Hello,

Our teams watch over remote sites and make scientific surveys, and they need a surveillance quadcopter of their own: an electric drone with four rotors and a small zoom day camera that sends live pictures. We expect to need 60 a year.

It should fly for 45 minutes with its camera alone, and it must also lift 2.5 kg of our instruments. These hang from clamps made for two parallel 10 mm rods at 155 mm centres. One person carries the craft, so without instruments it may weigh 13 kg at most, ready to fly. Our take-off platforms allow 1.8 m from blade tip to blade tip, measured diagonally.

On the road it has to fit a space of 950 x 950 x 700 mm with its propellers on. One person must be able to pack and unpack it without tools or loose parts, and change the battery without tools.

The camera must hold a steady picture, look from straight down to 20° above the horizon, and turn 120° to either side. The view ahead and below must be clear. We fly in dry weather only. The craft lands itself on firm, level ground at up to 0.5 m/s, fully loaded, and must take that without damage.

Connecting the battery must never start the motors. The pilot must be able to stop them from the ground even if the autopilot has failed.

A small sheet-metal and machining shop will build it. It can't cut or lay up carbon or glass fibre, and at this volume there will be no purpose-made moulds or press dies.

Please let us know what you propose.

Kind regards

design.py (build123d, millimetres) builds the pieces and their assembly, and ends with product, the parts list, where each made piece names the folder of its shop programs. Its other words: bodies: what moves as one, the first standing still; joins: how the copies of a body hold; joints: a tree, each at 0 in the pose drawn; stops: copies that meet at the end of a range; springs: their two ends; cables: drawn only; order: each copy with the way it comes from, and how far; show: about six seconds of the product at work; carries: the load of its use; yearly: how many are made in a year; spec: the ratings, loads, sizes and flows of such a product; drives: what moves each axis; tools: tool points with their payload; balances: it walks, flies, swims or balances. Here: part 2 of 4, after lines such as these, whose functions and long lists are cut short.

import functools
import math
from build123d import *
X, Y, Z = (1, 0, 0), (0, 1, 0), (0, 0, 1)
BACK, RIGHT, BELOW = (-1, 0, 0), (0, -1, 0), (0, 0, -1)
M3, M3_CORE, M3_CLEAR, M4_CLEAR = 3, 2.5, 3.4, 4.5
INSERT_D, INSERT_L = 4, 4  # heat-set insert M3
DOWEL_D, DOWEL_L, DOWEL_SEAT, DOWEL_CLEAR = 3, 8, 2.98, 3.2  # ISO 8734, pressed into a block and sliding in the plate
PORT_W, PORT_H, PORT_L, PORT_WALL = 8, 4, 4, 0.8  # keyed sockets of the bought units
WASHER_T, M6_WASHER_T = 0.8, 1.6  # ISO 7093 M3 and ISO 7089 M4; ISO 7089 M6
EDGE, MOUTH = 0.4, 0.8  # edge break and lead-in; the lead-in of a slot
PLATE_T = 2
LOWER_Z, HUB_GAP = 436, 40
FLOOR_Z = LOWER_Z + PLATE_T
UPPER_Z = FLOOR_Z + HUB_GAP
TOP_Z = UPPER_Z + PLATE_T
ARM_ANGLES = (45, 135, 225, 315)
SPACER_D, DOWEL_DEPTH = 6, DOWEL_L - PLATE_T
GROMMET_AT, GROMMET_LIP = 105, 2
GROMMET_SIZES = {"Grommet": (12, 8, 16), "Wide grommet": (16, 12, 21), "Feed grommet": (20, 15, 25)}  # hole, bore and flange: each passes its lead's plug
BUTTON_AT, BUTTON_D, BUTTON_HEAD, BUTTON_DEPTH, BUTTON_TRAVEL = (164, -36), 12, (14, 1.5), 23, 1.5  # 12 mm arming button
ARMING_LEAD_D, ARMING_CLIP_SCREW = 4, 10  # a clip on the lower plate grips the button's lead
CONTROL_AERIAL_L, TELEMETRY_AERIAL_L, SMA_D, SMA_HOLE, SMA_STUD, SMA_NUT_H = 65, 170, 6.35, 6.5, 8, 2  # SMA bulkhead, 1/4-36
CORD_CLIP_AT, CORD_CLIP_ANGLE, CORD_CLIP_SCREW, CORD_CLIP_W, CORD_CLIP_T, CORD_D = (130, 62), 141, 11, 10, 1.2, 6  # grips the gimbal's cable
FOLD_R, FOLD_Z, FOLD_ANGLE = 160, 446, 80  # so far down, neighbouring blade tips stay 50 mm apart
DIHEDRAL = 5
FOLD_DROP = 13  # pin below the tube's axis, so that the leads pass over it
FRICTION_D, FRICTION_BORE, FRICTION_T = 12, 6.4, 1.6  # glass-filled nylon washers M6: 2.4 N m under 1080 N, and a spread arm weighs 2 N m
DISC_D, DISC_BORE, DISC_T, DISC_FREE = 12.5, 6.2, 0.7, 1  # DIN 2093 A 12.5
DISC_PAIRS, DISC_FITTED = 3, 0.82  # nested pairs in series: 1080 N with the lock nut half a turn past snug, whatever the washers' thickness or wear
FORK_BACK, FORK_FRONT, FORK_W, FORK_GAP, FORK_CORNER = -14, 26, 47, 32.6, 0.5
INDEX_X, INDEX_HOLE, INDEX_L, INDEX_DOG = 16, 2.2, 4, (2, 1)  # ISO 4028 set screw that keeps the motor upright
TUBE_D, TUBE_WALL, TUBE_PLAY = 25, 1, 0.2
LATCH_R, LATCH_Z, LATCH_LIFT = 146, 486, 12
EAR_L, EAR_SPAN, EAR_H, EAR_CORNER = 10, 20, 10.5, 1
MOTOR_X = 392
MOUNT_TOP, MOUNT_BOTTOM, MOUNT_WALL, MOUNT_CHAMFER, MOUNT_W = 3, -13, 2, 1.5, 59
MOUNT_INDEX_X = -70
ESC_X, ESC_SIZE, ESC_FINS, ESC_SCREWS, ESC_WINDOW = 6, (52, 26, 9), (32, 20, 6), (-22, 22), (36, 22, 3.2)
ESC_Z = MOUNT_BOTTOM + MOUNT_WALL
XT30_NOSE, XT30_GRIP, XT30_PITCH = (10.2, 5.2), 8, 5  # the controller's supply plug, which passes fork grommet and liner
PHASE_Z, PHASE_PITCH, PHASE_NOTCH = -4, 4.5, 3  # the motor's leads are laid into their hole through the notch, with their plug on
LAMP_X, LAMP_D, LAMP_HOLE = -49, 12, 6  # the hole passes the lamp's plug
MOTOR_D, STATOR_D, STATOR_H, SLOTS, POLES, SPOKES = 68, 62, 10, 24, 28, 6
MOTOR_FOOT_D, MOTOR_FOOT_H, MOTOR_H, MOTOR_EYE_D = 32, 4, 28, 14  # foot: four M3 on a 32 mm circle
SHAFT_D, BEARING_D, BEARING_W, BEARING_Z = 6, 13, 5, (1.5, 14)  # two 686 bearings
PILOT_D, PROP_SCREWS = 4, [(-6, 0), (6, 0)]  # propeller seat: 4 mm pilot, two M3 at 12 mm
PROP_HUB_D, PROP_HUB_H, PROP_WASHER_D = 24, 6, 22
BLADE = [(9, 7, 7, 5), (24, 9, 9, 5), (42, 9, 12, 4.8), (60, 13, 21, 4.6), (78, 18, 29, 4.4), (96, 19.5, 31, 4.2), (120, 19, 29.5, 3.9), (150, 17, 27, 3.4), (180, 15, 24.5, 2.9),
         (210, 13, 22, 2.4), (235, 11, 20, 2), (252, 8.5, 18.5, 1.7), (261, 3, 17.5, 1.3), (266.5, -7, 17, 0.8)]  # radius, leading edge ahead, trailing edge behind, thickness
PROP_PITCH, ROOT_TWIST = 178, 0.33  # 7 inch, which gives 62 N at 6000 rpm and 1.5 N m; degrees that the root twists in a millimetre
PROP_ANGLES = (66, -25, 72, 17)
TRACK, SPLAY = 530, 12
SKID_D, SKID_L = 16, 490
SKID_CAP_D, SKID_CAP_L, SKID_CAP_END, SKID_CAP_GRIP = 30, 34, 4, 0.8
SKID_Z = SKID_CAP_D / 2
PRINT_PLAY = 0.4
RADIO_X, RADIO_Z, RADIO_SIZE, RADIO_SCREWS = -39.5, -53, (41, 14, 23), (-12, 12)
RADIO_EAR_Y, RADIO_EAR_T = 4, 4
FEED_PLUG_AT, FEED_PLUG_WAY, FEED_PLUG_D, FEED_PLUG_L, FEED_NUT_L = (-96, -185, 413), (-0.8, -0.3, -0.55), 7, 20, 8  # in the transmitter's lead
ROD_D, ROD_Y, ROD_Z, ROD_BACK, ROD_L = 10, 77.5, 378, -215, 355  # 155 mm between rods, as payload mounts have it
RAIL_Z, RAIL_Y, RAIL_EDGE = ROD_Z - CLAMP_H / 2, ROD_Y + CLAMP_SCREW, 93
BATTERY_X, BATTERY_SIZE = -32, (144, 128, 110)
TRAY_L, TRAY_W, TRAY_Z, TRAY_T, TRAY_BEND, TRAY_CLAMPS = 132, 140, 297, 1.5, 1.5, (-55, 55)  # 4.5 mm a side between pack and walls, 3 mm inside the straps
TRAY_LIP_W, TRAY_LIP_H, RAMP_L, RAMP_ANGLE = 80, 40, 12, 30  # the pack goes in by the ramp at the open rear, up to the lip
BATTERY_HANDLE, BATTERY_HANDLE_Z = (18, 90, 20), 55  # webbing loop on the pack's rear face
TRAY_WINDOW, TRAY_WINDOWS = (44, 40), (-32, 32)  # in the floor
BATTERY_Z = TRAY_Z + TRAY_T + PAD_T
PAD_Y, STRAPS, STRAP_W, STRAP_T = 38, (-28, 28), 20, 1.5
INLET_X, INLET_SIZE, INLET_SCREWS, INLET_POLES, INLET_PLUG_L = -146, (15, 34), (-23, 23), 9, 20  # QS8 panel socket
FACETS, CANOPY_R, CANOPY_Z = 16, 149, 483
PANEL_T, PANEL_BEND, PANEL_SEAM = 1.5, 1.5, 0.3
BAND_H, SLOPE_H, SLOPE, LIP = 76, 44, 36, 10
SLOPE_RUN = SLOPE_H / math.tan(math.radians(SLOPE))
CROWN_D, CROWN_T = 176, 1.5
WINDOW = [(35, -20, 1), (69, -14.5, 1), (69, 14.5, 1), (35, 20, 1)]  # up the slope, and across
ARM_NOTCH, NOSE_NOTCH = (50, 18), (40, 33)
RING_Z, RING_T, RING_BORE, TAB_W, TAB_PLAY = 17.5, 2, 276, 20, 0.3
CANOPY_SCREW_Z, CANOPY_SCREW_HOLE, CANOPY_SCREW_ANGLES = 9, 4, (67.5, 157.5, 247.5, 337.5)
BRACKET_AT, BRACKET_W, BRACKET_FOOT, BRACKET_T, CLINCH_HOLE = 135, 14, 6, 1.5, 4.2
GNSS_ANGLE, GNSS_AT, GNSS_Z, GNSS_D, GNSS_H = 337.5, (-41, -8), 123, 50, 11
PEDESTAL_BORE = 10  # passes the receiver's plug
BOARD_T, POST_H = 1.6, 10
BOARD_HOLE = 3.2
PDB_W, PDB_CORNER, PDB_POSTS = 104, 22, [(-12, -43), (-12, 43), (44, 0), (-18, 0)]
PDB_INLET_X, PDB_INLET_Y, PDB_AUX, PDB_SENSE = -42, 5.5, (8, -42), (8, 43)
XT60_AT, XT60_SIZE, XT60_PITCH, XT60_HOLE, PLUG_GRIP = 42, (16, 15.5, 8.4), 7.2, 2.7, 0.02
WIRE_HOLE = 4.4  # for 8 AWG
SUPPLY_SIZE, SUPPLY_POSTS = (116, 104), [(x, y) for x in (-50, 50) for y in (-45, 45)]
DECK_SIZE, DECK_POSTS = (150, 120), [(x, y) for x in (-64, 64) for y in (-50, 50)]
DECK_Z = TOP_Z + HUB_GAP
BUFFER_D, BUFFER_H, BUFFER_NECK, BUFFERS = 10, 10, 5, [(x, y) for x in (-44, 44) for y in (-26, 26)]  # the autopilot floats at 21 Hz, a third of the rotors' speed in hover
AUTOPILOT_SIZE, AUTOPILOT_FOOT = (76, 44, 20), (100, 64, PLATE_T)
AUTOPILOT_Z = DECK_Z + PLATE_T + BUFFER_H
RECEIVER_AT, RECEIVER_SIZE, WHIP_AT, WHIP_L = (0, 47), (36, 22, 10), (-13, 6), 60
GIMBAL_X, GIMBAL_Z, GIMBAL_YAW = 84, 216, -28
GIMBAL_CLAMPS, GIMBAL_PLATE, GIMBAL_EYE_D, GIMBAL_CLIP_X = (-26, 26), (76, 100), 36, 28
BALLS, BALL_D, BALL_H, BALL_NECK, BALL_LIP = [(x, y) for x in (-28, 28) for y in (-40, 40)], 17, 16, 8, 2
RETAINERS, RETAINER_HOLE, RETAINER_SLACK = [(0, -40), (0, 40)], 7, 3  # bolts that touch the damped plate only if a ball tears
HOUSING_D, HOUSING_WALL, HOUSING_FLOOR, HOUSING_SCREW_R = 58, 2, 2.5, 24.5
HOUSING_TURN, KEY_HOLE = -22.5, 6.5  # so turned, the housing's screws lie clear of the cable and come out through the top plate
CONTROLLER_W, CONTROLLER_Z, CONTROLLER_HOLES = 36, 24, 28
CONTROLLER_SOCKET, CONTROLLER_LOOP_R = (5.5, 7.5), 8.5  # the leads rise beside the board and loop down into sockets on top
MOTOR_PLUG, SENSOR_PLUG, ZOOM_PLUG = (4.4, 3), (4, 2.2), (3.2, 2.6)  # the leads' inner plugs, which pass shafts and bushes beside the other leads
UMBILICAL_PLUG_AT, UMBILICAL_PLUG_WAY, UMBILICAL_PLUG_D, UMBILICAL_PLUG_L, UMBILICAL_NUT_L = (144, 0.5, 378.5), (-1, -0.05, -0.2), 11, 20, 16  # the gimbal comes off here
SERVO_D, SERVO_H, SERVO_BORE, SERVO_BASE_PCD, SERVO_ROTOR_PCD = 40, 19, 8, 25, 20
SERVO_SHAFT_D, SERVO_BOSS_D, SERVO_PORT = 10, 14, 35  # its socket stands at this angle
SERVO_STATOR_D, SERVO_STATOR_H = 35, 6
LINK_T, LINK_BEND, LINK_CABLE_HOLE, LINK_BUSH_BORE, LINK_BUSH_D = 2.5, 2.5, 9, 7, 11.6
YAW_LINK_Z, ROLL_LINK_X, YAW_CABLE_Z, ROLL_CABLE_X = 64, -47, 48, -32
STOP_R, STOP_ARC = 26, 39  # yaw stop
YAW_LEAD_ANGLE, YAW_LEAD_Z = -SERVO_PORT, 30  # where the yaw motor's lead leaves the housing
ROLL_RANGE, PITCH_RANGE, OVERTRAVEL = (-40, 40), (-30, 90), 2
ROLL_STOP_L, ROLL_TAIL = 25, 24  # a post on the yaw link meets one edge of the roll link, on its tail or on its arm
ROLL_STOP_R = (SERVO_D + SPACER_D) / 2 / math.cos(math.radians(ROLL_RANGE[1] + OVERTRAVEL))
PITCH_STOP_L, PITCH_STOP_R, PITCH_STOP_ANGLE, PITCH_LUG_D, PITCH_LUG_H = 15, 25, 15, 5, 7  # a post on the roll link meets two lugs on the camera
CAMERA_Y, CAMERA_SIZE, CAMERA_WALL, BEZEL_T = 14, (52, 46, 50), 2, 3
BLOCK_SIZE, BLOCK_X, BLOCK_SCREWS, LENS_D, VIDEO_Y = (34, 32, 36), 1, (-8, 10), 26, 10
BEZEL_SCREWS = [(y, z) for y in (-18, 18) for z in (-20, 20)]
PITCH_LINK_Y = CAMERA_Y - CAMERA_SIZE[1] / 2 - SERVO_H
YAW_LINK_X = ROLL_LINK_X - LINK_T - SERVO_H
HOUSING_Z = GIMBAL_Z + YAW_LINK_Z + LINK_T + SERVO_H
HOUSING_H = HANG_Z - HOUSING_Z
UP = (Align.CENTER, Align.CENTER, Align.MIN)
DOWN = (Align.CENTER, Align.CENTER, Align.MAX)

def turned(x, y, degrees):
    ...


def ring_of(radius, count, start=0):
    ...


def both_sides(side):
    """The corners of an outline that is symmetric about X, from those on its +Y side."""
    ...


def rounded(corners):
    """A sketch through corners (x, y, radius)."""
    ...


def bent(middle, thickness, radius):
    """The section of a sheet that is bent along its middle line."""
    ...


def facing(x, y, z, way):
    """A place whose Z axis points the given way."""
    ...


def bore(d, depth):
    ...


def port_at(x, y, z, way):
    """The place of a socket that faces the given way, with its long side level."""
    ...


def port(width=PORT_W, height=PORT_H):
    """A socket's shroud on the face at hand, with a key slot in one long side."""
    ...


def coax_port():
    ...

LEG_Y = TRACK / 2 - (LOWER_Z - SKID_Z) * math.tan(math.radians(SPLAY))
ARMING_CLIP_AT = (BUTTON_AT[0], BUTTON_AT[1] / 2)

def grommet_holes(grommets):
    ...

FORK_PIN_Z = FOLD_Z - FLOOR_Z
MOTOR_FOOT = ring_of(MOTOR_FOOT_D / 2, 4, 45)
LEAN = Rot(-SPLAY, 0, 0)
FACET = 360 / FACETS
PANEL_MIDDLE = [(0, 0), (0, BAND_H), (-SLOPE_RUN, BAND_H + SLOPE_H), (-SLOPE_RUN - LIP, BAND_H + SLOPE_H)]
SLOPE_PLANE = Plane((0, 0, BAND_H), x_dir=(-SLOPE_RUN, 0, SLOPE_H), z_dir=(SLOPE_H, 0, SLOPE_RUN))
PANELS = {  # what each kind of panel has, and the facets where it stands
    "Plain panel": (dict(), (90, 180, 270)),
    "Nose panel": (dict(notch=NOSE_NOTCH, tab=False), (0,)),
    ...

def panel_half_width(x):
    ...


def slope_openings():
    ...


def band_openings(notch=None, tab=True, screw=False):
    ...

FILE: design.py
def panel(window=False, **band):
    """One facet of the canopy: upright band, slope, and a lip under the crown."""
    with BuildPart() as facet:
        with BuildSketch(Plane.XZ):
            add(bent(PANEL_MIDDLE, PANEL_T, PANEL_BEND))
        extrude(amount=CANOPY_R / 4, both=True)
        with BuildSketch():
            add(rounded(both_sides([(x, panel_half_width(x), 0) for x in (-SLOPE_RUN - 2 * LIP, -PANEL_T / 2)] + [(1, panel_half_width(-PANEL_T / 2), 0)])))
        extrude(amount=2 * BAND_H, mode=Mode.INTERSECT)
        with BuildSketch(Plane.YZ):
            add(band_openings(**band))
        extrude(amount=PANEL_T, both=True, mode=Mode.SUBTRACT)
        if window:
            with BuildSketch(SLOPE_PLANE):
                add(slope_openings())
            extrude(amount=PANEL_T, both=True, mode=Mode.SUBTRACT)
    return facet.part


def make_plain_panel():
    return panel(**PANELS["Plain panel"][0])


def make_nose_panel():
    return panel(**PANELS["Nose panel"][0])


def make_arm_panel():
    return panel(**PANELS["Arm panel"][0])


def make_window_panel():
    return panel(**PANELS["Window panel"][0])


def make_screwed_panel():
    return panel(**PANELS["Screwed panel"][0])


def make_crown():
    with BuildPart() as crown:
        Cylinder(CROWN_D / 2, CROWN_T, align=UP)
    return crown.part


def make_canopy_ring():
    with BuildPart() as ring:
        with BuildSketch():
            RegularPolygon(CANOPY_R - PANEL_T / 2, FACETS, major_radius=False, rotation=FACET / 2)
            with Locations(*[Rot(0, 0, a) * Pos(CANOPY_R, 0) for has, angles in PANELS.values() if has.get("tab", True) for a in angles]):
                Rectangle(PANEL_T, TAB_W)
            Circle(RING_BORE / 2, mode=Mode.SUBTRACT)
            with Locations((CANOPY_R, 0)):  # open at the nose, so that the canopy lifts off the arming switch's lead
                Rectangle(CANOPY_R, NOSE_NOTCH[0], mode=Mode.SUBTRACT)
        extrude(amount=RING_T)
    return ring.part


BRACKET_WALL = CANOPY_R - PANEL_T / 2 - BRACKET_AT - BRACKET_T / 2
BRACKET_MIDDLE = [(-BRACKET_FOOT, BRACKET_T / 2), (BRACKET_WALL, BRACKET_T / 2), (BRACKET_WALL, CANOPY_Z + RING_Z - TOP_Z)]
BRACKET_NUT_Z = CANOPY_Z + CANOPY_SCREW_Z - TOP_Z


def make_canopy_bracket():
    with BuildPart() as bracket:
        with BuildSketch(Plane.XZ):
            add(bent(BRACKET_MIDDLE, BRACKET_T, BRACKET_T))
        extrude(amount=BRACKET_W / 2, both=True)
        with Locations((0, 0, BRACKET_T)):
            bore(M3_CLEAR, BRACKET_T)
        with Locations(facing(BRACKET_WALL + BRACKET_T, 0, BRACKET_NUT_Z, (1, 0, 0))):
            bore(CLINCH_HOLE, 2 * BRACKET_T)
    return bracket.part


def make_antenna_pedestal():
    skin = SLOPE_PLANE.offset(PANEL_T / 2)
    with BuildPart() as pedestal:
        with Locations((*GNSS_AT, GNSS_Z)):
            Cone(7, 13, 26, align=DOWN)
        split(bisect_by=skin.offset(0.5), keep=Keep.TOP)
        with BuildSketch(skin):
            offset(rounded(WINDOW), 1.5)
        extrude(amount=1.5)
        with BuildSketch(skin):
            offset(rounded(WINDOW), -PRINT_PLAY)
        extrude(amount=-2)
        with Locations((*GNSS_AT, GNSS_Z)):
            bore(PEDESTAL_BORE, SLOPE_H)
    return pedestal.part


# ---------------------------------------------------------------- boards and deck


PDB_OUTLINE = [turned(PDB_W / 2, side * (PDB_W / 2 - PDB_CORNER), a) for a in (0, 90, 180, 270) for side in (-1, 1)]


def make_distribution_board():
    with BuildPart() as board:
        with BuildSketch():
            Polygon(*PDB_OUTLINE, align=None)
            with Locations(*PDB_POSTS):
                Circle(BOARD_HOLE / 2, mode=Mode.SUBTRACT)
            with Locations((PDB_INLET_X, -PDB_INLET_Y), (PDB_INLET_X, PDB_INLET_Y)):
                Circle(WIRE_HOLE / 2, mode=Mode.SUBTRACT)
            with PolarLocations(XT60_AT, 4, ARM_ANGLES[0]), GridLocations(0, XT60_PITCH, 1, 2):
                Circle(XT60_HOLE / 2, mode=Mode.SUBTRACT)
        extrude(amount=BOARD_T)
    return board.part


def make_supply_board():
    with BuildPart() as board:
        with BuildSketch():
            Rectangle(*SUPPLY_SIZE)
            with Locations(*SUPPLY_POSTS):
                Circle(BOARD_HOLE / 2, mode=Mode.SUBTRACT)
        extrude(amount=BOARD_T)
    return board.part


def make_deck():
    with BuildPart() as deck:
        with BuildSketch() as outline:
            Rectangle(*DECK_SIZE)
            chamfer(outline.vertices(), 8)
            with Locations(*DECK_POSTS):
                Circle(M3_CLEAR / 2, mode=Mode.SUBTRACT)
            with Locations(*BUFFERS):
                Circle(BUFFER_NECK / 2, mode=Mode.SUBTRACT)
            RectangleRounded(70, 56, 8, mode=Mode.SUBTRACT)
            with Locations((-60, 0), (60, 0)):
                SlotOverall(64, 14, rotation=90, mode=Mode.SUBTRACT)
            with Locations((0, -46)):
                SlotOverall(96, 14, mode=Mode.SUBTRACT)
        extrude(amount=PLATE_T)
    return deck.part


# ---------------------------------------------------------------- gimbal

SERVO_BASE_HOLES, SERVO_ROTOR_HOLES = ring_of(SERVO_BASE_PCD / 2, 4, 45), ring_of(SERVO_ROTOR_PCD / 2, 4, 45)
HOUSING_HOLES = ring_of(HOUSING_SCREW_R, 4, HOUSING_TURN)
CONTROLLER_POSTS = ring_of(CONTROLLER_HOLES / math.sqrt(2), 4, HOUSING_TURN + 45)


def make_gimbal_top_plate():
    with BuildPart() as plate:
        with BuildSketch():
            RectangleRounded(GIMBAL_PLATE[0], 2 * RAIL_EDGE, 6)
            Circle(GIMBAL_EYE_D / 2, mode=Mode.SUBTRACT)
            with Locations((0, -66), (0, 66)):
                RectangleRounded(46, 30, 8, mode=Mode.SUBTRACT)
            with Locations(*BALLS):
                Circle(BALL_NECK / 2, mode=Mode.SUBTRACT)
            with Locations(*RETAINERS, *[(x, y) for x in GIMBAL_CLAMPS for y in (-RAIL_Y, RAIL_Y)]):
                Circle(M3_CLEAR / 2, mode=Mode.SUBTRACT)
            with Locations((GIMBAL_CLIP_X, CORD_CLIP_SCREW)):
                Circle(M4_CLEAR / 2, mode=Mode.SUBTRACT)
            with Locations(*HOUSING_HOLES):
                Circle(KEY_HOLE / 2, mode=Mode.SUBTRACT)
        extrude(amount=PLATE_T)
    return plate.part


def make_gimbal_damped_plate():
    with BuildPart() as plate:
        with BuildSketch():
            RectangleRounded(*GIMBAL_PLATE, 10)
            add(grommet_holes({"Wide grommet": [(0, 0)]}), mode=Mode.SUBTRACT)
            with Locations(*BALLS):
                Circle(BALL_NECK / 2, mode=Mode.SUBTRACT)
            with Locations(*HOUSING_HOLES):
                Circle(M3_CLEAR / 2, mode=Mode.SUBTRACT)
            with Locations(*RETAINERS):
                Circle(RETAINER_HOLE / 2, mode=Mode.SUBTRACT)
        extrude(amount=PLATE_T)
    return plate.part


def make_gimbal_housing():
    outside, inside = HOUSING_D / 2, HOUSING_D / 2 - HOUSING_WALL
    with BuildPart() as housing:
        with BuildSketch(Plane.XZ):
            add(rounded([(SERVO_BORE / 2, 0, 0), (outside, 0, 6), (outside, HOUSING_H, 0), (inside, HOUSING_H, 0), (inside, HOUSING_FLOOR, 4), (SERVO_BORE / 2, HOUSING_FLOOR, 0)]))
        revolve(axis=Axis.Z)
        with BuildSketch(Plane(Rot(0, 0, -STOP_ARC / 2) * Plane.XZ.location)):  # yaw stop
            Polygon((STOP_R - 3.5, 1 - SERVO_H), (STOP_R + 1.5, 1 - SERVO_H), (STOP_R + 1.5, 4), (STOP_R - 3.5, 1), align=None)
        revolve(axis=Axis.Z, revolution_arc=STOP_ARC)
        with Locations(*[(x, y, HOUSING_H) for x, y in HOUSING_HOLES]):
            Cylinder(4, 12, align=DOWN)
            bore(INSERT_D, INSERT_L + 3)
        with Locations(*[(x, y, CONTROLLER_Z) for x, y in CONTROLLER_POSTS]):
            Cylinder(3.8, CONTROLLER_Z - 1, align=DOWN)
            bore(INSERT_D, INSERT_L + 2)
        with Locations(*[(x, y, HOUSING_FLOOR) for x, y in SERVO_BASE_HOLES]):
            bore(M3_CLEAR, HOUSING_FLOOR)
        with Locations(Rot(0, 0, YAW_LEAD_ANGLE) * facing(outside, 0, YAW_LEAD_Z, X)):  # for the yaw motor's lead and its plug
            bore(LINK_BUSH_BORE, 2 * HOUSING_WALL)
    return housing.part


# A link is two legs at a right angle: (length from the motor's axis to the other leg's inner face, its screw holes, its cable hole)
ROLL_STOP, PITCH_STOP = (-ROLL_STOP_R, 0), turned(-PITCH_STOP_R, 0, -PITCH_STOP_ANGLE)
YAW_LEGS = [(-YAW_LINK_X, [*SERVO_ROTOR_HOLES, (-STOP_R, 0)], None), (YAW_LINK_Z, [*SERVO_BASE_HOLES, ROLL_STOP], YAW_CABLE_Z)]
ROLL_LEGS = [(-PITCH_LINK_Y, SERVO_ROTOR_HOLES, None), (-ROLL_LINK_X, [*SERVO_BASE_HOLES, PITCH_STOP], -ROLL_CABLE_X)]


def link_middle(legs):
    wall = -legs[0][0] - LINK_T / 2
    return [(0, -LINK_T / 2), (wall, -LINK_T / 2), (wall, legs[1][0])]


def second_leg(legs):
    """On the inner face of a link's second leg, at its motor's axis."""
    return Plane((-legs[0][0], 0, legs[1][0]), x_dir=Z, z_dir=X).location


def link_tail(length):
    with BuildSketch() as tail:
        RectangleRounded(2 * length, SERVO_D, 2)
    return tail.sketch


def link(legs, tail=0):
    """A bent gimbal link. The first leg lies on Z = 0 with its motor's axis at the origin; the second rises at its -X end."""
    with BuildPart() as piece:
        with BuildSketch(Plane.XZ):
            add(bent(link_middle(legs), LINK_T, LINK_BEND))
        extrude(amount=SERVO_D / 2, both=True)
        if tail:
            with BuildSketch():
                add(link_tail(tail))
            extrude(amount=-LINK_T)
        for place, (_, holes, cable_hole) in zip((Location(), second_leg(legs)), legs):
            with Locations(place):
                Cylinder(SERVO_D / 2, LINK_T, align=DOWN)
                bore(LINK_CABLE_HOLE, LINK_T)
                with Locations(*holes):
                    bore(M3_CLEAR, LINK_T)
                if cable_hole:
                    with Locations((-cable_hole, 0)):
                        bore(LINK_CABLE_HOLE, LINK_T)
    return piece.part


def link_bushes(legs):
    """Where a link's bushes stand, each with its flange on the side away from the motor."""
    (first, _, _), (second, _, cable_hole) = legs
    return [Location(), *[facing(-first - LINK_T, 0, z, (-1, 0, 0)) for z in (second, second - cable_hole)]]


def make_yaw_link():
    return link(YAW_LEGS)


def make_roll_link():
    return link(ROLL_LEGS, ROLL_TAIL)


CASE_FRONT = CAMERA_SIZE[0] / 2 - BEZEL_T
LUG_LEAD = OVERTRAVEL + 2 * math.degrees(math.asin((SPACER_D + PITCH_LUG_D) / 4 / PITCH_STOP_R))
PITCH_LUGS = [turned(-PITCH_STOP_R, 0, PITCH_STOP_ANGLE + end + way * LUG_LEAD) for end, way in zip(PITCH_RANGE, (-1, 1))]


def make_camera_case():
    length, width, height = CAMERA_SIZE
    with BuildPart() as case:
        with BuildSketch(Plane.YZ.offset(CASE_FRONT)):
            RectangleRounded(width, height, 4)
        extrude(amount=BEZEL_T - length)
        fillet(case.faces().sort_by(Axis.X)[0].edges(), 3.5)
        with BuildSketch(Plane.YZ.offset(CASE_FRONT)):
            with Locations(((LINK_T - CAMERA_WALL) / 2, 0)):
                RectangleRounded(width - CAMERA_WALL - LINK_T, height - 2 * CAMERA_WALL, 2)
            with Locations(*BEZEL_SCREWS):
                Circle(3.2, mode=Mode.SUBTRACT)
            with Locations(*[(y * 1.2, z * 1.1) for y, z in BEZEL_SCREWS]):
                Rectangle(7, 4, mode=Mode.SUBTRACT)
            with Locations((0, -BLOCK_SIZE[2] / 2)):  # the camera block's bed
                Rectangle(10, height, align=(Align.CENTER, Align.MAX), mode=Mode.SUBTRACT)
        extrude(amount=BEZEL_T + CAMERA_WALL - length, mode=Mode.SUBTRACT)
        with Locations(*[facing(CASE_FRONT, y, z, (1, 0, 0)) for y, z in BEZEL_SCREWS]):
            bore(1.7, 6)
        with Locations(*[facing(x, CAMERA_WALL - width / 2, z, RIGHT) for x, z in PITCH_LUGS]):
            Cylinder(PITCH_LUG_D / 2, PITCH_LUG_H + CAMERA_WALL, align=UP)
        with Locations(facing(0, -width / 2, 0, (0, -1, 0))):
            bore(SERVO_BORE, LINK_T)
            with Locations(*SERVO_ROTOR_HOLES):
                bore(M3_CLEAR, LINK_T)
        with Locations(*[facing(x, width / 2, z, (0, 1, 0)) for x, z in SERVO_ROTOR_HOLES]):  # for the key
            bore(KEY_HOLE, CAMERA_WALL)
        with Locations(*[facing(x, 0, -height / 2, (0, 0, -1)) for x in BLOCK_SCREWS]):
            bore(M3_CLEAR, 10)
        with Locations(facing(BLOCK_X, VIDEO_Y, -height / 2, (0, 0, -1))):  # for the video lead and its plug
            bore(8, CAMERA_WALL)
    return case.part


def make_camera_bezel():
    _, width, height = CAMERA_SIZE
    with BuildPart() as bezel:
        with BuildSketch():
            RectangleRounded(width, height, 4)
        extrude(amount=BEZEL_T)
        chamfer(bezel.faces().sort_by(Axis.Z)[-1].edges(), 0.6)
        with BuildSketch(Plane.XY.offset(BEZEL_T)):
            RectangleRounded(width - 6, height - 6, 2)
            Circle(LENS_D / 2 + 2.5, mode=Mode.SUBTRACT)
        extrude(amount=-BEZEL_T / 2, mode=Mode.SUBTRACT)
        with Locations((0, 0, BEZEL_T)):
            bore(LENS_D + 0.6, BEZEL_T)
            with Locations(*BEZEL_SCREWS):
                bore(4.8, BEZEL_T / 2)
                bore(2.4, BEZEL_T)
    return bezel.part


# ---------------------------------------------------------------- bought units


def sleeve(outside, inside, low, high):
    with BuildPart() as piece:
        with BuildSketch(Plane.XY.offset(low)):
            Circle(outside / 2)
            Circle(inside / 2, mode=Mode.SUBTRACT)
        extrude(amount=high - low)
    return piece.part


def wound_stator(d, hub_d, low, stack, overhang, slots):
    """Laminated teeth with a coil on each."""
    coil_r = d * 0.39
    with BuildPart() as stator:
        with BuildSketch(Plane.XY.offset(low)):
            Circle(d / 2)
            Circle(hub_d / 2, mode=Mode.SUBTRACT)
            with PolarLocations(d / 2, slots, 180 / slots):
                Rectangle(d * 0.36, 1, mode=Mode.SUBTRACT)
        extrude(amount=stack)
        with BuildSketch(Plane.XY.offset(low - overhang)):
            with PolarLocations(coil_r, slots):
                Rectangle(d * 0.15, 1.3 * math.pi * coil_r / slots)
        extrude(amount=stack + 2 * overhang)
    return stator.part


def make_motor_base():
    with BuildPart() as base:
        with BuildSketch():
            Circle(STATOR_D / 2)
            with PolarLocations(20, 4):
                SlotOverall(17, 10, rotation=90, mode=Mode.SUBTRACT)
            with Locations(*MOTOR_FOOT):
                Circle(M3 / 2, mode=Mode.SUBTRACT)
        extrude(amount=MOTOR_FOOT_H)
        Cylinder(9, BEARING_Z[1] + BEARING_W, align=UP)
        with Locations((0, 0, BEARING_Z[1] + BEARING_W)):
            bore(BEARING_D, BEARING_W)
            bore(BEARING_D - 2, MOTOR_H)
        with Locations((0, 0, BEARING_Z[0] + BEARING_W)):
            bore(BEARING_D, MOTOR_H)
    return base.part


def make_motor_stator():
    return wound_stator(STATOR_D, 18, 7, STATOR_H, 1.8, SLOTS)


def make_motor_bearing():
    return sleeve(BEARING_D, SHAFT_D + 0.06, 0, BEARING_W)


def make_motor_magnet_ring():
    with BuildPart() as ring:
        add(sleeve(MOTOR_D, MOTOR_D - 2.4, 5, 20))
        with BuildSketch(Plane.XY.offset(7)):
            with PolarLocations(MOTOR_D / 2 - 1.8, POLES):
                Rectangle(1.6, 5.6)
        extrude(amount=STATOR_H)
    return ring.part


def make_motor_bell():
    rim = MOTOR_D / 2 - 1.2
    with BuildPart() as bell:
        with BuildSketch(Plane.XZ):
            Polygon((0, 0.2), (SHAFT_D / 2, 0.2), (SHAFT_D / 2, 0.75), (2.5, 0.75), (2.5, 1.5), (SHAFT_D / 2, 1.5), (SHAFT_D / 2, 19), (4, 19), (4, 22), (12, 22),
                    (rim - 4, 19.5), (rim, 19.2), (rim, 21), (rim - 4, 22), (12, 25), (11, MOTOR_H), (PILOT_D / 2, MOTOR_H), (PILOT_D / 2, MOTOR_H + 5), (0, MOTOR_H + 5), align=None)
        revolve(axis=Axis.Z)
        with BuildSketch(Plane.XY.offset(18)):
            with PolarLocations(0, SPOKES):
                add(rounded([(13, -4.8, 2), (25.6, -12.2, 2), (29.3, 0, 12), (25.6, 12.2, 2), (13, 4.8, 2)]))
        extrude(amount=10, mode=Mode.SUBTRACT)
        with Locations(*[(x, y, MOTOR_H) for x, y in PROP_SCREWS]):
            bore(M3, 5)
    return bell.part


def make_motor_circlip():
    return sleeve(10, 5, 0.8, 1.5)


def blade_section(radius, nose, tail, thickness):
    """An aerofoil across the blade; its leading edge is toward +Y."""
    chord, twist = nose + tail, min(math.degrees(math.atan2(PROP_PITCH, math.tau * radius)), ROOT_TWIST * (radius - BLADE[0][0]))
    stations = [(1 - math.cos(k * math.pi / 6)) / 2 for k in range(7)]
    camber = thickness * min(twist, 6) / 20
    place = lambda s, side: Vector(radius, *turned(nose - s * chord, 4 * camber * s * (1 - s) + side * thickness * 1.1 * math.sqrt(s * (1 - s)) * (1 - 0.3 * s), twist))
    return Wire([Edge.make_spline([place(s, side) for s in stations], parameters=list(range(7))) for side in (1, -1)])


@functools.cache
def make_ccw_propeller():
    blade = Solid.make_loft([blade_section(*station) for station in BLADE])
    with BuildPart() as propeller:
        Cylinder(PROP_HUB_D / 2, PROP_HUB_H, align=UP)
        with Locations((0, 0, PROP_HUB_H / 2)):
            with PolarLocations(0, 2):
                add(blade)
        with Locations((0, 0, PROP_HUB_H)):
            bore(PILOT_D, PROP_HUB_H)
            with Locations(*PROP_SCREWS):
                bore(3.2, PROP_HUB_H)
    return propeller.part


def make_cw_propeller():
    with BuildPart() as propeller:
        add(mirror(make_ccw_propeller(), Plane.XZ, mode=Mode.PRIVATE))
    return propeller.part


ESC_PORTS = {name: port_at(-ESC_SIZE[0] / 2, y, ESC_SIZE[2] / 2, BACK) for name, y in (("lamp", 8.5), ("power", 0), ("signal", -8.5))}
ESC_PHASE_PORT = port_at(0, ESC_SIZE[1] / 2, ESC_SIZE[2] / 2, Y)


def xt30_nose():
    """The keyed section of an XT30 plug: square at plus and round at minus."""
    x, y = (size / 2 for size in XT30_NOSE)
    return rounded([(-x, -y, 0.5), (x, -y, 2.5), (x, y, 2.5), (-x, y, 0.5)])


def make_speed_controller():
    """No two of its sockets take the same plug."""
    with BuildPart() as controller:
        with BuildSketch():
            RectangleRounded(*ESC_SIZE[:2], 2)
        extrude(amount=ESC_SIZE[2])
        with GridLocations(0, (ESC_FINS[1] - 1.5) / 5, 1, 6):
            Box(ESC_FINS[0], 1.5, ESC_FINS[2], align=DOWN)
        with Locations(*[facing(x, 0, 0, (0, 0, -1)) for x in ESC_SCREWS]):
            bore(M3, 5)
        with Locations(ESC_PORTS["signal"]):
            port(5, 4.2)  # JST GH, 3 poles
        with Locations(ESC_PORTS["lamp"]):
            port(4, 2.8)  # JST SH, 2 poles
        with Locations(ESC_PHASE_PORT):
            port(3 * PHASE_PITCH)
        with BuildSketch(Plane(ESC_PORTS["power"])):
            offset(xt30_nose(), PORT_WALL)
            add(xt30_nose(), mode=Mode.SUBTRACT)
        extrude(amount=PORT_L)
    return controller.part


def make_controller_plug():
    with BuildPart() as plug:
        with BuildSketch():
            offset(xt30_nose(), PLUG_GRIP)
        extrude(amount=PORT_L + XT30_GRIP)
    return plug.part


def make_arm_lamp():
    with BuildPart() as lamp:
        Cylinder(LAMP_D / 2, 7, align=UP)
        fillet(lamp.edges().sort_by(Axis.Z)[-1], 3.5)
    return lamp.part


def cased(size, radius=2):
    with BuildPart() as unit:
        with BuildSketch():
            RectangleRounded(*size[:2], radius)
        extrude(amount=size[2])
        chamfer(unit.faces().sort_by(Axis.Z)[-1].edges(), radius / 2)
    return unit.part


def make_battery():
    with BuildPart() as battery:
        Box(*BATTERY_SIZE, align=UP)
        fillet(battery.edges(), 4)
        with BuildSketch(Plane((-BATTERY_SIZE[0] / 2, 0, BATTERY_HANDLE_Z))):
            RectangleRounded(2 * BATTERY_HANDLE[0], BATTERY_HANDLE[1], 12)
            offset(amount=-STRAP_T, mode=Mode.SUBTRACT)
        extrude(amount=BATTERY_HANDLE[2] / 2, both=True)
    return battery.part


def make_battery_strap():
    half, top = BATTERY_SIZE[1] / 2, BATTERY_Z + BATTERY_SIZE[2] - TRAY_Z
    inside = [(-half, 0, 4), (half, 0, 4), (half, top, 4), (-half, top, 4)]
    with BuildPart() as strap:
        with BuildSketch(Plane.YZ):
            offset(rounded(inside), STRAP_T)
            add(rounded(inside), mode=Mode.SUBTRACT)
        extrude(amount=STRAP_W / 2, both=True)
    return strap.part


def make_girth_strap():
    """Level round the pack's rear, outside the walls, in through their front windows and across the lip."""
    x, y, window = BATTERY_SIZE[0] / 2, BATTERY_SIZE[1] / 2, TRAY_WINDOWS[1] - TRAY_WINDOW[0] / 2
    inside = both_sides([(-x, y + 1, 2), (-TRAY_L / 2 - 1, TRAY_W / 2, 2), (window + 1, TRAY_W / 2, 2), (x + 0.2, y, 4), (x + TRAY_T, TRAY_LIP_W / 2 + 1, 2)])
    with BuildPart() as strap:
        with BuildSketch():
            offset(rounded(inside), STRAP_T)
            add(rounded(inside), mode=Mode.SUBTRACT)
        extrude(amount=STRAP_W / 2, both=True)
    return strap.part


def qs8_nose():
    """The keyed section of a QS8 plug."""
    x, y = INLET_SIZE[0] / 2 - 1, INLET_SIZE[1] / 2 - 1
    return rounded([(-x, -y, 0), (x, -y, 0), (x, y - 4, 0), (x - 4, y, 0), (4 - x, y, 0), (-x, y - 4, 0)])


def make_battery_socket():
    with BuildPart() as socket:
        with BuildSketch():
            RectangleRounded(INLET_SIZE[0], 2 * INLET_SCREWS[1] + 8, 3)
        extrude(amount=4)
        with BuildSketch(Plane.XY.offset(-8)):
            RectangleRounded(*INLET_SIZE, 1.5)
        extrude(amount=16)
        with BuildSketch(Plane.XY.offset(-8)):
            add(qs8_nose())
        extrude(amount=10, mode=Mode.SUBTRACT)
        with Locations(*[(0, y, 4) for y in INLET_SCREWS]):
            bore(M3, 4)
    return socket.part


def make_battery_plug():
    with BuildPart() as plug:
        with BuildSketch():
            offset(qs8_nose(), PLUG_GRIP, kind=Kind.INTERSECTION)
        extrude(amount=10)
        with BuildSketch():
            RectangleRounded(*INLET_SIZE, 1.5)
        extrude(amount=-INLET_PLUG_L)
    return plug.part


def xt60_nose():
    """The keyed section of an XT60 plug."""
    y, z = XT60_SIZE[1] / 2 - 1, XT60_SIZE[2] - 1
    return rounded([(-y, 1, 0), (y - 2, 1, 0), (y, 3, 0), (y, z - 2, 0), (y - 2, z, 0), (-y, z, 0)])


def make_arm_socket():
    with BuildPart() as socket:
        Box(*XT60_SIZE, align=(Align.MIN, Align.CENTER, Align.MIN))
        with BuildSketch(Plane.YZ.offset(XT60_SIZE[0])):
            add(xt60_nose())
        extrude(amount=-8, mode=Mode.SUBTRACT)
    return socket.part


def make_arm_plug():
    with BuildPart() as plug:
        with Locations((0, 0, 0.2)):
            Box(10, XT60_SIZE[1], XT60_SIZE[2] - 0.2, align=(Align.MIN, Align.CENTER, Align.MIN))
        with BuildSketch(Plane.YZ):
            offset(xt60_nose(), PLUG_GRIP, kind=Kind.INTERSECTION)
        extrude(amount=-8)
    return plug.part


AUTOPILOT_PORTS = {name: port_at(x or way[0] * AUTOPILOT_SIZE[0] / 2, y or way[1] * AUTOPILOT_SIZE[1] / 2, AUTOPILOT_SIZE[2] / 2, way) for name, x, y, way in (
    ("5V A", 0, 15, X), ("GNSS", 0, 5, X), ("data", 0, -5, X), ("5V B", 0, -15, X), ("receiver", -4, 0, Y), ("sense", 12, 0, Y), ("telemetry", 26, 0, Y), ("motors", 0, 0, RIGHT))}
RECEIVER_PORTS = {"autopilot": port_at(-4, 4, RECEIVER_SIZE[2], Z) * Rot(0, 0, 90),
                  **{name: port_at(-RECEIVER_SIZE[0] / 2, y, RECEIVER_SIZE[2] / 2, BACK) for name, y in (("aerial", 5), ("kill", -5))}}


def make_autopilot():
    with BuildPart() as autopilot:
        add(cased(AUTOPILOT_SIZE, 3))
        with BuildSketch():
            RectangleRounded(*AUTOPILOT_FOOT[:2], 6)
            with Locations(*BUFFERS):
                Circle(BUFFER_NECK / 2, mode=Mode.SUBTRACT)
        extrude(amount=AUTOPILOT_FOOT[2])
        with Locations(*AUTOPILOT_PORTS.values()):
            port()
    return autopilot.part


def make_receiver():
    with BuildPart() as receiver:
        add(cased(RECEIVER_SIZE))
        with Locations(RECEIVER_PORTS["autopilot"]):
            port(6)
        with Locations(RECEIVER_PORTS["kill"]):
            port(7.5, 4.2)  # JST GH, 5 poles: its 5 V and the kill contact
        with Locations(RECEIVER_PORTS["aerial"]):
            coax_port()
        with Locations((*WHIP_AT, RECEIVER_SIZE[2])):  # the first of its two aerials stands inside the canopy
            Cylinder(1.5, WHIP_L, align=UP)
    return receiver.part


def bulkhead_aerial(length):
    with BuildPart() as aerial:
        Cylinder(2.5, length, align=DOWN)
        fillet(aerial.edges().sort_by(Axis.Z)[0], 2)
        Cylinder(5, 20, align=DOWN)
        Cylinder(SMA_D / 2, SMA_STUD, align=UP)
    return aerial.part


def make_control_aerial():
    return bulkhead_aerial(CONTROL_AERIAL_L)


def make_telemetry_aerial():
    return bulkhead_aerial(TELEMETRY_AERIAL_L)


def make_aerial_nut():
    with BuildPart() as nut:
        with BuildSketch():
            RegularPolygon(4, 6, major_radius=False)
            Circle(SMA_D / 2, mode=Mode.SUBTRACT)
        extrude(amount=SMA_NUT_H)
    return nut.part

def make_satellite_receiver():
    with BuildPart() as puck:
        Cylinder(GNSS_D / 2, GNSS_H, align=UP)
        fillet(puck.edges().filter_by(GeomType.CIRCLE).sort_by(Axis.Z)[-1], 5)
        chamfer(puck.edges().filter_by(GeomType.CIRCLE).sort_by(Axis.Z)[0], 1.5)
    return puck.part


RADIO_PORT = port_at(-RADIO_SIZE[0] / 2, -RADIO_SIZE[1] / 2, 6, BACK)
RADIO_COAX_PORT = port_at(-RADIO_SIZE[0] / 2, -RADIO_SIZE[1] / 2, -5, BACK)
VIDEO_PORT = port_at(13, -RADIO_SIZE[1] / 2, -RADIO_SIZE[2] / 2, BELOW)


def radio_case():
    with BuildPart() as case:
        with BuildSketch(Plane.XZ):
            RectangleRounded(RADIO_SIZE[0], RADIO_SIZE[2], 2)
        extrude(amount=RADIO_SIZE[1])
        with Locations(*[facing(x, 0, 0, (0, 1, 0)) for x in RADIO_SCREWS]):
            bore(M3, 5)
        with Locations(RADIO_PORT):
            port()
    return case.part


def make_video_transmitter():
    with BuildPart() as transmitter:
        add(radio_case())
        with Locations(facing(-RADIO_SIZE[0] / 2, -7, -5, (-1, 0, 0))):  # stub aerial on an elbow
            Cylinder(3.5, 16, align=UP)
        with Locations((-RADIO_SIZE[0] / 2 - 16, -7, 0)):
            Cylinder(5.5, 34, align=DOWN)
        with Locations((3.5 - RADIO_SIZE[0] / 2, -7, 0)):  # second aerial
            Cylinder(3.5, 34, align=DOWN)
        with Locations(VIDEO_PORT):
            port(PORT_W, 6)
    return transmitter.part


def make_feed_plug(d=FEED_PLUG_D, lead_d=2.5, length=FEED_PLUG_L):
    with BuildPart() as plug:
        add(sleeve(d, lead_d, -length, 0))
        chamfer(plug.faces().sort_by(Axis.Z)[0].outer_wire().edges(), 1.5)
    return plug.part


def make_feed_plug_nut(d=FEED_PLUG_D, lead_d=2.5, length=FEED_NUT_L):
    with BuildPart() as nut:
        add(sleeve(d, lead_d, 0, length))
        chamfer(nut.faces().sort_by(Axis.Z)[-1].outer_wire().edges(), 1)
    return nut.part


def make_umbilical_plug():
    return make_feed_plug(UMBILICAL_PLUG_D, CORD_D, UMBILICAL_PLUG_L)


def make_umbilical_plug_nut():
    return make_feed_plug_nut(UMBILICAL_PLUG_D, CORD_D, UMBILICAL_NUT_L)


def make_video_socket():
    return sleeve(11, 4.6, 0, 8)  # SMA


def make_telemetry_radio():
    with BuildPart() as radio:
        add(radio_case())
        with Locations(RADIO_COAX_PORT):
            coax_port()
    return radio.part


def make_arming_switch():
    with BuildPart() as switch:
        Cylinder(BUTTON_HEAD[0] / 2, BUTTON_HEAD[1], align=UP)
        chamfer(switch.edges().sort_by(Axis.Z)[-1], 0.8)
        Cylinder(BUTTON_D / 2, 12, align=DOWN)
        Cylinder(BUTTON_D / 2 - 1, BUTTON_DEPTH - 5, align=DOWN)
        Cylinder(ARMING_LEAD_D / 2 + 1, BUTTON_DEPTH, align=DOWN)  # its lead is potted in
        with Locations((0, 0, BUTTON_HEAD[1])):
            bore(9.2, 2.6 + BUTTON_TRAVEL)
    return switch.part


def make_arming_button():
    with BuildPart() as button:
        with Locations((0, 0, BUTTON_HEAD[1] - 2.5)):
            Cylinder(4.5, 2.8, align=UP)
        fillet(button.edges().sort_by(Axis.Z)[-1], 0.25)
    return button.part


def make_arming_switch_nut():
    with BuildPart() as nut:
        with BuildSketch(Plane.XY.offset(-PLATE_T)):
            RegularPolygon(BUTTON_HEAD[0] / 2, 6, major_radius=False)
            Circle(BUTTON_D / 2 + 0.04, mode=Mode.SUBTRACT)
        extrude(amount=-3)
    return nut.part


def make_grommet(kind="Grommet"):
    hole, inside, outside = GROMMET_SIZES[kind]
    with BuildPart() as grommet:
        with Locations((0, 0, GROMMET_LIP / 2), (0, 0, -PLATE_T - GROMMET_LIP / 2)):
            Cylinder(outside / 2, GROMMET_LIP)
        fillet(grommet.edges(), 0.4 * GROMMET_LIP)
        Cylinder(hole / 2, PLATE_T, align=DOWN)
        with Locations((0, 0, GROMMET_LIP)):
            bore(inside, PLATE_T + 2 * GROMMET_LIP)
        fillet(grommet.edges(Select.LAST).filter_by(GeomType.CIRCLE), 0.2 * GROMMET_LIP)
    return grommet.part


def make_wide_grommet():
    return make_grommet("Wide grommet")


def make_feed_grommet():
    return make_grommet("Feed grommet")


def make_fork_grommet():
    return make_wide_grommet()


def make_link_bush():
    with BuildPart() as bush:
        add(sleeve(LINK_CABLE_HOLE, LINK_BUSH_BORE, -LINK_T, 0))
        add(sleeve(LINK_CABLE_HOLE + 0.4, LINK_BUSH_BORE, 0.5 - LINK_T, -0.5))  # rib
        add(sleeve(LINK_BUSH_D, LINK_BUSH_BORE, 0, 1))
        fillet(bush.faces().sort_by(Axis.Z)[-1].edges(), 0.6)
    return bush.part


def make_motor_lead_bush():
    """Slit, so that it opens round the leads."""
    with BuildPart() as bush:
        add(make_link_bush())
        Box(LINK_BUSH_D, 0.3, 2 * LINK_BUSH_D, align=(Align.MIN, Align.CENTER, Align.CENTER), mode=Mode.SUBTRACT)
    return bush.part


CORD_CLIP_LEGS = 2 * CORD_CLIP_T + 0.2


def make_cord_clip(d=CORD_D, screw=CORD_CLIP_SCREW):
    loop, bend, end = (d + CORD_CLIP_T) / 2, 1 + CORD_CLIP_T / 2, screw + 5
    axis_z, leg_z = loop + CORD_CLIP_T / 2, CORD_CLIP_LEGS - CORD_CLIP_T / 2
    fall = math.degrees(math.asin((axis_z - leg_z - bend) / (loop + bend)))
    bend_x = turned(loop + bend, 0, fall)[0]
    with BuildPart() as clip:
        with BuildLine(Plane.XZ) as path:
            Line((end, CORD_CLIP_T / 2), (0, CORD_CLIP_T / 2))
            CenterArc((0, axis_z), loop, -90, -270 - fall)
            CenterArc((bend_x, leg_z + bend), bend, 180 - fall, 90 + fall)
            Line((bend_x, leg_z), (end, leg_z))
        with BuildSketch(Plane((end, 0, CORD_CLIP_T / 2), x_dir=(0, 1, 0), z_dir=(-1, 0, 0))):
            Rectangle(CORD_CLIP_W, CORD_CLIP_T)
        sweep(path=path.line)
        with Locations((screw, 0, CORD_CLIP_LEGS)):
            bore(4.4, CORD_CLIP_LEGS)
        fillet(clip.edges().filter_by(Axis.Z).group_by(Axis.X)[-1], 4)
    return clip.part


def make_arming_clip():
    return make_cord_clip(ARMING_LEAD_D, ARMING_CLIP_SCREW)


def make_board_post():
    with BuildPart() as post:
        Cylinder(3.25, POST_H, align=UP)
        chamfer(post.edges().filter_by(GeomType.CIRCLE), 0.45)
        with BuildSketch():
            RegularPolygon(2.75, 6, major_radius=False, rotation=30)
            Circle(M3 / 2, mode=Mode.SUBTRACT)
        extrude(amount=POST_H, mode=Mode.INTERSECT)
    return post.part


def make_spacer(length=HUB_GAP):
    with BuildPart() as spacer:
        add(sleeve(SPACER_D, M3, 0, length))
        chamfer(spacer.edges().filter_by(GeomType.CIRCLE).group_by(SortBy.RADIUS)[-1], EDGE)
    return spacer.part


def make_skid_cap():
    inside, floor = (SKID_D - SKID_CAP_GRIP) / 2, SKID_CAP_L - SKID_CAP_END
    with BuildPart() as cap:
        with BuildSketch(Plane.XZ):
            add(rounded([(inside, 0, 0.6), (SKID_CAP_D / 2, 0, 2), (SKID_CAP_D / 2, SKID_CAP_L, 5), (0, SKID_CAP_L, 0), (0, floor, 0), (inside, floor, 0)]))
        revolve(axis=Axis.Z)
    return cap.part


def hollow_ball(d, height, neck_d, wall):
    """A rubber damper whose two necks are pulled through holes in the plates."""
    neck, lip, vent = neck_d / 2, neck_d / 2 + 1, neck_d / 5
    side = [(vent, -PLATE_T - BALL_LIP, 0), (lip, -PLATE_T - BALL_LIP, 0.8), (lip, -PLATE_T, 0), (neck, -PLATE_T, 0), (neck, 0, 0), (0.38 * d, 0, 0)]
    with BuildPart() as ball:
        with BuildSketch(Plane.XZ):
            add(rounded([*side, (d / 2 + 0.5, height / 2, 0.7 * d), *[(x, height - z, r) for x, z, r in side[::-1]], (vent, height - 1, 0), (d / 2 - wall + 0.5, height / 2, d / 4), (vent, 1, 0)]))
        revolve(axis=Axis.Z)
    return ball.part


def make_buffer():
    return hollow_ball(BUFFER_D, BUFFER_H, BUFFER_NECK, 1)


def make_damper_ball():
    return hollow_ball(BALL_D, BALL_H, BALL_NECK, 2.5)


SERVO_SOCKET = Rot(0, 0, SERVO_PORT) * port_at(SERVO_D / 2, 0, 3, X)


def make_gimbal_motor_base():
    with BuildPart() as base:
        Cylinder(SERVO_D / 2, 6, align=UP)  # holds the angle sensor's board
        Cylinder(SERVO_BOSS_D / 2, SERVO_H - 4.5, align=UP)
        with Locations((0, 0, SERVO_H)):
            bore(SERVO_SHAFT_D + 0.1, SERVO_H)
        with Locations(SERVO_SOCKET):
            port()
        with Locations(*[facing(x, y, 0, (0, 0, -1)) for x, y in SERVO_BASE_HOLES]):
            bore(M3, 4.5)
    return base.part


def make_gimbal_motor_stator():
    return wound_stator(SERVO_STATOR_D, SERVO_BOSS_D, 7.5, SERVO_STATOR_H, 1, 12)


def make_gimbal_motor_bell():
    with BuildPart() as bell:
        add(sleeve(SERVO_D, SERVO_BORE, 0.5, SERVO_H))
        chamfer(bell.faces().sort_by(Axis.Z)[-1].outer_wire().edges(), 0.8)
        add(sleeve(2 * SERVO_D, SERVO_SHAFT_D, 0, 6.4), mode=Mode.SUBTRACT)
        add(sleeve(SERVO_STATOR_D + 0.6, SERVO_SHAFT_D, 0, SERVO_H - 4.3), mode=Mode.SUBTRACT)
        with Locations(*[(x, y, SERVO_H) for x, y in SERVO_ROTOR_HOLES]):
            bore(M3, 4)
    return bell.part


CONTROLLER_PLUGS = {"sensor": SENSOR_PLUG, "pitch": MOTOR_PLUG, "camera": ZOOM_PLUG, "roll": MOTOR_PLUG}
CONTROLLER_SIDES = {name: Rot(0, 0, HOUSING_TURN + 90 * k) for k, name in enumerate(CONTROLLER_PLUGS)}
CONTROLLER_SUPPLY_PORT = Rot(0, 0, HOUSING_TURN) * port_at(0, 0, BOARD_T, Z)
CONTROLLER_YAW_PORT = Rot(0, 0, YAW_LEAD_ANGLE) * port_at(14, 0, YAW_LEAD_Z - CONTROLLER_Z, X)


def make_gimbal_controller():
    """All its sockets are on top, where a finger reaches them while the housing is open."""
    with BuildPart() as controller:
        with BuildSketch():
            RectangleRounded(CONTROLLER_W, CONTROLLER_W, 4, rotation=HOUSING_TURN)
            with Locations(*CONTROLLER_POSTS):
                Circle(BOARD_HOLE / 2, mode=Mode.SUBTRACT)
        extrude(amount=BOARD_T)
        with PolarLocations(11, 3, HOUSING_TURN + 90, 270):
            Box(7, 7, 1.2, align=DOWN)
        for name, plug in CONTROLLER_PLUGS.items():
            with Locations(CONTROLLER_SIDES[name] * Pos(*CONTROLLER_SOCKET, BOARD_T)):
                port(*plug)
        with Locations(CONTROLLER_SUPPLY_PORT):
            port(PORT_W, CORD_D + 1)
        with Locations(CONTROLLER_YAW_PORT):
            with Locations((0, MOTOR_PLUG[1] / 2 + PORT_WALL)):
                Box(MOTOR_PLUG[0] + 2 * PORT_WALL, YAW_LEAD_Z - CONTROLLER_Z + MOTOR_PLUG[1] / 2, 3, align=(Align.CENTER, Align.MAX, Align.MAX))
            port(*MOTOR_PLUG)
    return controller.part


BLOCK_VIDEO_PORT = port_at(BLOCK_X, VIDEO_Y, -BLOCK_SIZE[2] / 2, BELOW)
BLOCK_CONTROL_PORT = port_at(0, PORT_L - BLOCK_SIZE[1] / 2, 0, RIGHT)
SENSOR_SIZE = (16, 16, 3)


def make_camera_block():
    with BuildPart() as block:
        with BuildSketch(Plane.YZ.offset(BLOCK_X)):
            RectangleRounded(*BLOCK_SIZE[1:], 4)
        extrude(amount=BLOCK_SIZE[0] / 2, both=True)
        with Locations(facing(CAMERA_SIZE[0] / 2 - 0.5, 0, 0, (1, 0, 0))):
            Cylinder(LENS_D / 2, 10, align=DOWN)
            Cone(LENS_D / 4, LENS_D / 2 - 2, 2.5, align=DOWN, mode=Mode.SUBTRACT)
        with Locations(*[facing(x, 0, -BLOCK_SIZE[2] / 2, (0, 0, -1)) for x in BLOCK_SCREWS]):
            bore(M3, 6)
        with Locations(BLOCK_VIDEO_PORT):
            port(5, 5)
        with Locations(BLOCK_CONTROL_PORT):
            port(6)
    return block.part


def make_camera_sensor():
    return cased(SENSOR_SIZE, 1)


# ---------------------------------------------------------------- standard parts


@functools.cache
def make_screw(d, length, head="button"):
    """ISO 7380 button head, ISO 4762 cap head, or pan head for plastics."""
    head_d, head_h = {"button": (1.9 * d, 0.55 * d), "cap": (1.5 * d + 1, d), "pan": (4.2, 1.8)}[head]
    with BuildPart() as screw:
        Cylinder(d / 2, length, align=DOWN)
        chamfer(screw.edges().sort_by(Axis.Z)[0], 0.12 * d)
        Cylinder(head_d / 2, head_h, align=UP)
        fillet(screw.edges().sort_by(Axis.Z)[-1], 0.3 if head == "cap" else 0.8 * head_h)
        with BuildSketch(Plane.XY.offset(head_h)):
            RegularPolygon((0.41 if head == "cap" else 0.33) * d, 6, major_radius=False)
        extrude(amount=-0.55 * head_h, mode=Mode.SUBTRACT)
    return screw.part


INDEX_BODY = INDEX_L - INDEX_DOG[1]


def make_index_screw():
    with BuildPart() as screw:
        Cylinder(M3 / 2, INDEX_BODY, align=DOWN)
        Cylinder(INDEX_DOG[0] / 2, INDEX_L, align=DOWN)
        with BuildSketch():
            RegularPolygon(M3 / 4, 6, major_radius=False)
        extrude(amount=-1.2, mode=Mode.SUBTRACT)
    return screw.part


@functools.cache
def make_lock_nut(d):
    flats = 1.5 * d + 1
    with BuildPart() as nut:
        with BuildSketch():
            RegularPolygon(flats / 2, 6, major_radius=False)
        extrude(amount=0.8 * d)
        Cylinder(flats / 2 - 0.2, d + 1, align=UP)
        Cylinder(d / 2, d + 1, align=UP, mode=Mode.SUBTRACT)
    return nut.part


def make_clinch_nut():
    with BuildPart() as nut:
        add(sleeve(6.3, M3, 0, 1.5))
        add(sleeve(CLINCH_HOLE, M3, -0.9, 0))
    return nut.part


def make_insert():
    return sleeve(INSERT_D, M3, -INSERT_L, 0)


def make_large_washer():
    return sleeve(9, 3.2, 0, WASHER_T)


def make_washer():
    return sleeve(9, 4.3, 0, WASHER_T)


def make_fold_pin_washer():
    return sleeve(12, 6.4, 0, M6_WASHER_T)


def make_friction_washer():
    return sleeve(FRICTION_D, FRICTION_BORE, 0, FRICTION_T)


def make_disc_spring():
    """At its free height, about its middle, with the inner edge up."""
    inner, outer, half = DISC_BORE / 2, DISC_D / 2, DISC_FREE / 2
    with BuildPart() as disc:
        with BuildSketch(Plane.XZ):
            Polygon((outer, -half), (outer, DISC_T - half), (inner, half), (inner, half - DISC_T), align=None)
        revolve(axis=Axis.Z)
    return disc.part


def make_dowel(length=DOWEL_L):
    with BuildPart() as pin:
        Cylinder(DOWEL_D / 2, length, align=UP)
        fillet(pin.edges().sort_by(Axis.Z)[-1], 0.25)
        chamfer(pin.edges().sort_by(Axis.Z)[0], 0.25)
    return pin.part


def make_latch_pin():
    return make_dowel(EAR_SPAN)


# ---------------------------------------------------------------- where things stand

FLIP = Rot(180, 0, 0)
SPOKE_AT = [Rot(0, 0, a) for a in ARM_ANGLES]
CORD_CLIP_PLACES = [Pos(*CORD_CLIP_AT, UPPER_Z) * Rot(0, 0, CORD_CLIP_ANGLE) * FLIP, Pos(GIMBAL_X + GIMBAL_CLIP_X, 0, RAIL_Z) * Rot(0, 0, 90)]
ARMING_CLIP_PLACE = Pos(*ARMING_CLIP_AT, FLOOR_Z) * Rot(0, 0, 180)
CLIP_FEET = [*[clip * Pos(CORD_CLIP_SCREW, 0, 0) for clip in CORD_CLIP_PLACES], ARMING_CLIP_PLACE * Pos(ARMING_CLIP_SCREW, 0, 0)]
CLIP_WASHER_AT = [foot * Pos(0, 0, CORD_CLIP_LEGS) for foot in CLIP_FEET]
CLIP_ENDS = [(foot * Pos(0, 0, -PLATE_T) * FLIP, washer * Pos(0, 0, WASHER_T)) for foot, washer in zip(CLIP_FEET, CLIP_WASHER_AT)]  # on the plate, and on the washer
FORK_AT = [spoke * Pos(FOLD_R, 0, FLOOR_Z) for spoke in SPOKE_AT]
LATCH_AT = [spoke * Pos(LATCH_R, 0, LATCH_Z) for spoke in SPOKE_AT]
SEAT_AT = [spoke * Pos(LATCH_R, 0, TOP_Z) for spoke in SPOKE_AT]
ARM_AT = [spoke * Pos(FOLD_R, 0, FOLD_Z) * Rot(0, -DIHEDRAL, 0) * Pos(0, 0, FOLD_DROP) for spoke in SPOKE_AT]
ARM_INDEX_PLACES = [facing(INDEX_X, TUBE_D / 2 + INDEX_BODY, 0, Y), facing(MOTOR_X + MOUNT_INDEX_X, 0, -TUBE_D / 2 - INDEX_BODY, BELOW)]
MOUNT_AT = [arm * Pos(MOTOR_X, 0, 0) for arm in ARM_AT]
MOTOR_AT = [mount * Pos(0, 0, MOUNT_TOP + PLATE_T) for mount in MOUNT_AT]
ROTOR_AT = [motor * Rot(0, 0, blade - arm) for motor, blade, arm in zip(MOTOR_AT, PROP_ANGLES, ARM_ANGLES)]
PROP_AT = [rotor * Pos(0, 0, MOTOR_H) for rotor in ROTOR_AT]
LEG_AT = [Rot(0, 0, a) * Pos(0, -TRACK / 2, SKID_Z) * LEAN for a in (0, 180)]
SOCKET_AT = [Rot(0, 0, a) * Pos(0, -LEG_Y, LOWER_Z) for a in (0, 180)]
RADIO_AT = [socket * LEAN * Pos(RADIO_X, RADIO_EAR_Y, RADIO_Z) for socket in SOCKET_AT]
FEED_PLUG_PLACE, UMBILICAL_PLUG_PLACE = facing(*FEED_PLUG_AT, FEED_PLUG_WAY), facing(*UMBILICAL_PLUG_AT, UMBILICAL_PLUG_WAY)
PIVOT_AT = [fork * Pos(0, 0, FORK_PIN_Z) * Rot(90, 0, 0) for fork in FORK_AT]  # Z along the pin, toward its tip
PAIR_H = DISC_FITTED + DISC_T
DISC_PLACES = [Pos(0, 0, FORK_W / 2 + n * PAIR_H + DISC_FITTED / 2 + nested) * Rot(180 * n, 0, 0) for n in range(DISC_PAIRS) for nested in (0, DISC_T)]
STACK_TOP = FORK_W / 2 + DISC_PAIRS * PAIR_H
CAP_X = SKID_L / 2 + SKID_CAP_END - SKID_CAP_L
RAIL_XS = [*[BATTERY_X + x for x in TRAY_CLAMPS], *[GIMBAL_X + x for x in GIMBAL_CLAMPS]]
BRACKET_PLACES = [Rot(0, 0, a) * Pos(BRACKET_AT, 0, TOP_Z) for a in CANOPY_SCREW_ANGLES]
PDB_AT, SUPPLY_AT = Pos(0, 0, FLOOR_Z + POST_H), Pos(0, 0, TOP_Z + POST_H)
XT60_PLACES = [spoke * PDB_AT * Pos(XT60_AT, 0, BOARD_T) for spoke in SPOKE_AT]
HOUSING_AT = Pos(GIMBAL_X, 0, HOUSING_Z)
GIMBAL_AT = Pos(GIMBAL_X, 0, GIMBAL_Z) * Rot(0, 0, GIMBAL_YAW)
CAMERA_AT = GIMBAL_AT * Pos(0, CAMERA_Y, 0)
YAW_LINK_AT = GIMBAL_AT * Pos(0, 0, YAW_LINK_Z) * FLIP
ROLL_LINK_AT = GIMBAL_AT * Location(Plane((ROLL_LINK_X, 0, 0), x_dir=(0, 1, 0), z_dir=(1, 0, 0)))
SERVO_BASE_AT = [HOUSING_AT * FLIP, GIMBAL_AT * Pos(YAW_LINK_X, 0, 0) * Rot(0, 90, 0) * Rot(0, 0, 180), GIMBAL_AT * Pos(0, PITCH_LINK_Y, 0) * Rot(-90, 0, 0) * Rot(0, 0, 180)]
SERVO_BELL_AT = [HOUSING_AT * Rot(0, 0, GIMBAL_YAW) * FLIP, *SERVO_BASE_AT[1:]]
STOP_POST_AT = [YAW_LINK_AT * second_leg(YAW_LEGS) * Pos(*ROLL_STOP), ROLL_LINK_AT * second_leg(ROLL_LEGS) * Pos(*PITCH_STOP)]
AUTOPILOT_AT, RECEIVER_PLACE, CONTROLLER_AT = Pos(0, 0, AUTOPILOT_Z), Pos(*RECEIVER_AT, DECK_Z + PLATE_T), HOUSING_AT * Pos(0, 0, CONTROLLER_Z)
ESC_AT = [mount * Pos(ESC_X, 0, ESC_Z) for mount in MOUNT_AT]


def on_rod(x, side):
    """A hanger or clamp on the rod of that side, with its X axis outward."""
    return Location(Plane((x, side * ROD_Y, ROD_Z), x_dir=(0, side, 0), z_dir=(side, 0, 0)))


def facet_at(angle):
    return Rot(0, 0, angle) * Pos(CANOPY_R, 0, CANOPY_Z)


def each(places, *spots):
    return [place * spot for place in places for spot in spots]


def over(points, z):
    return [Pos(x, y, z) for x, y in points]


def under(points, z):
    return [Pos(x, y, z) * FLIP for x, y in points]


def copies(piece, places):
    return [place * piece for place in places]
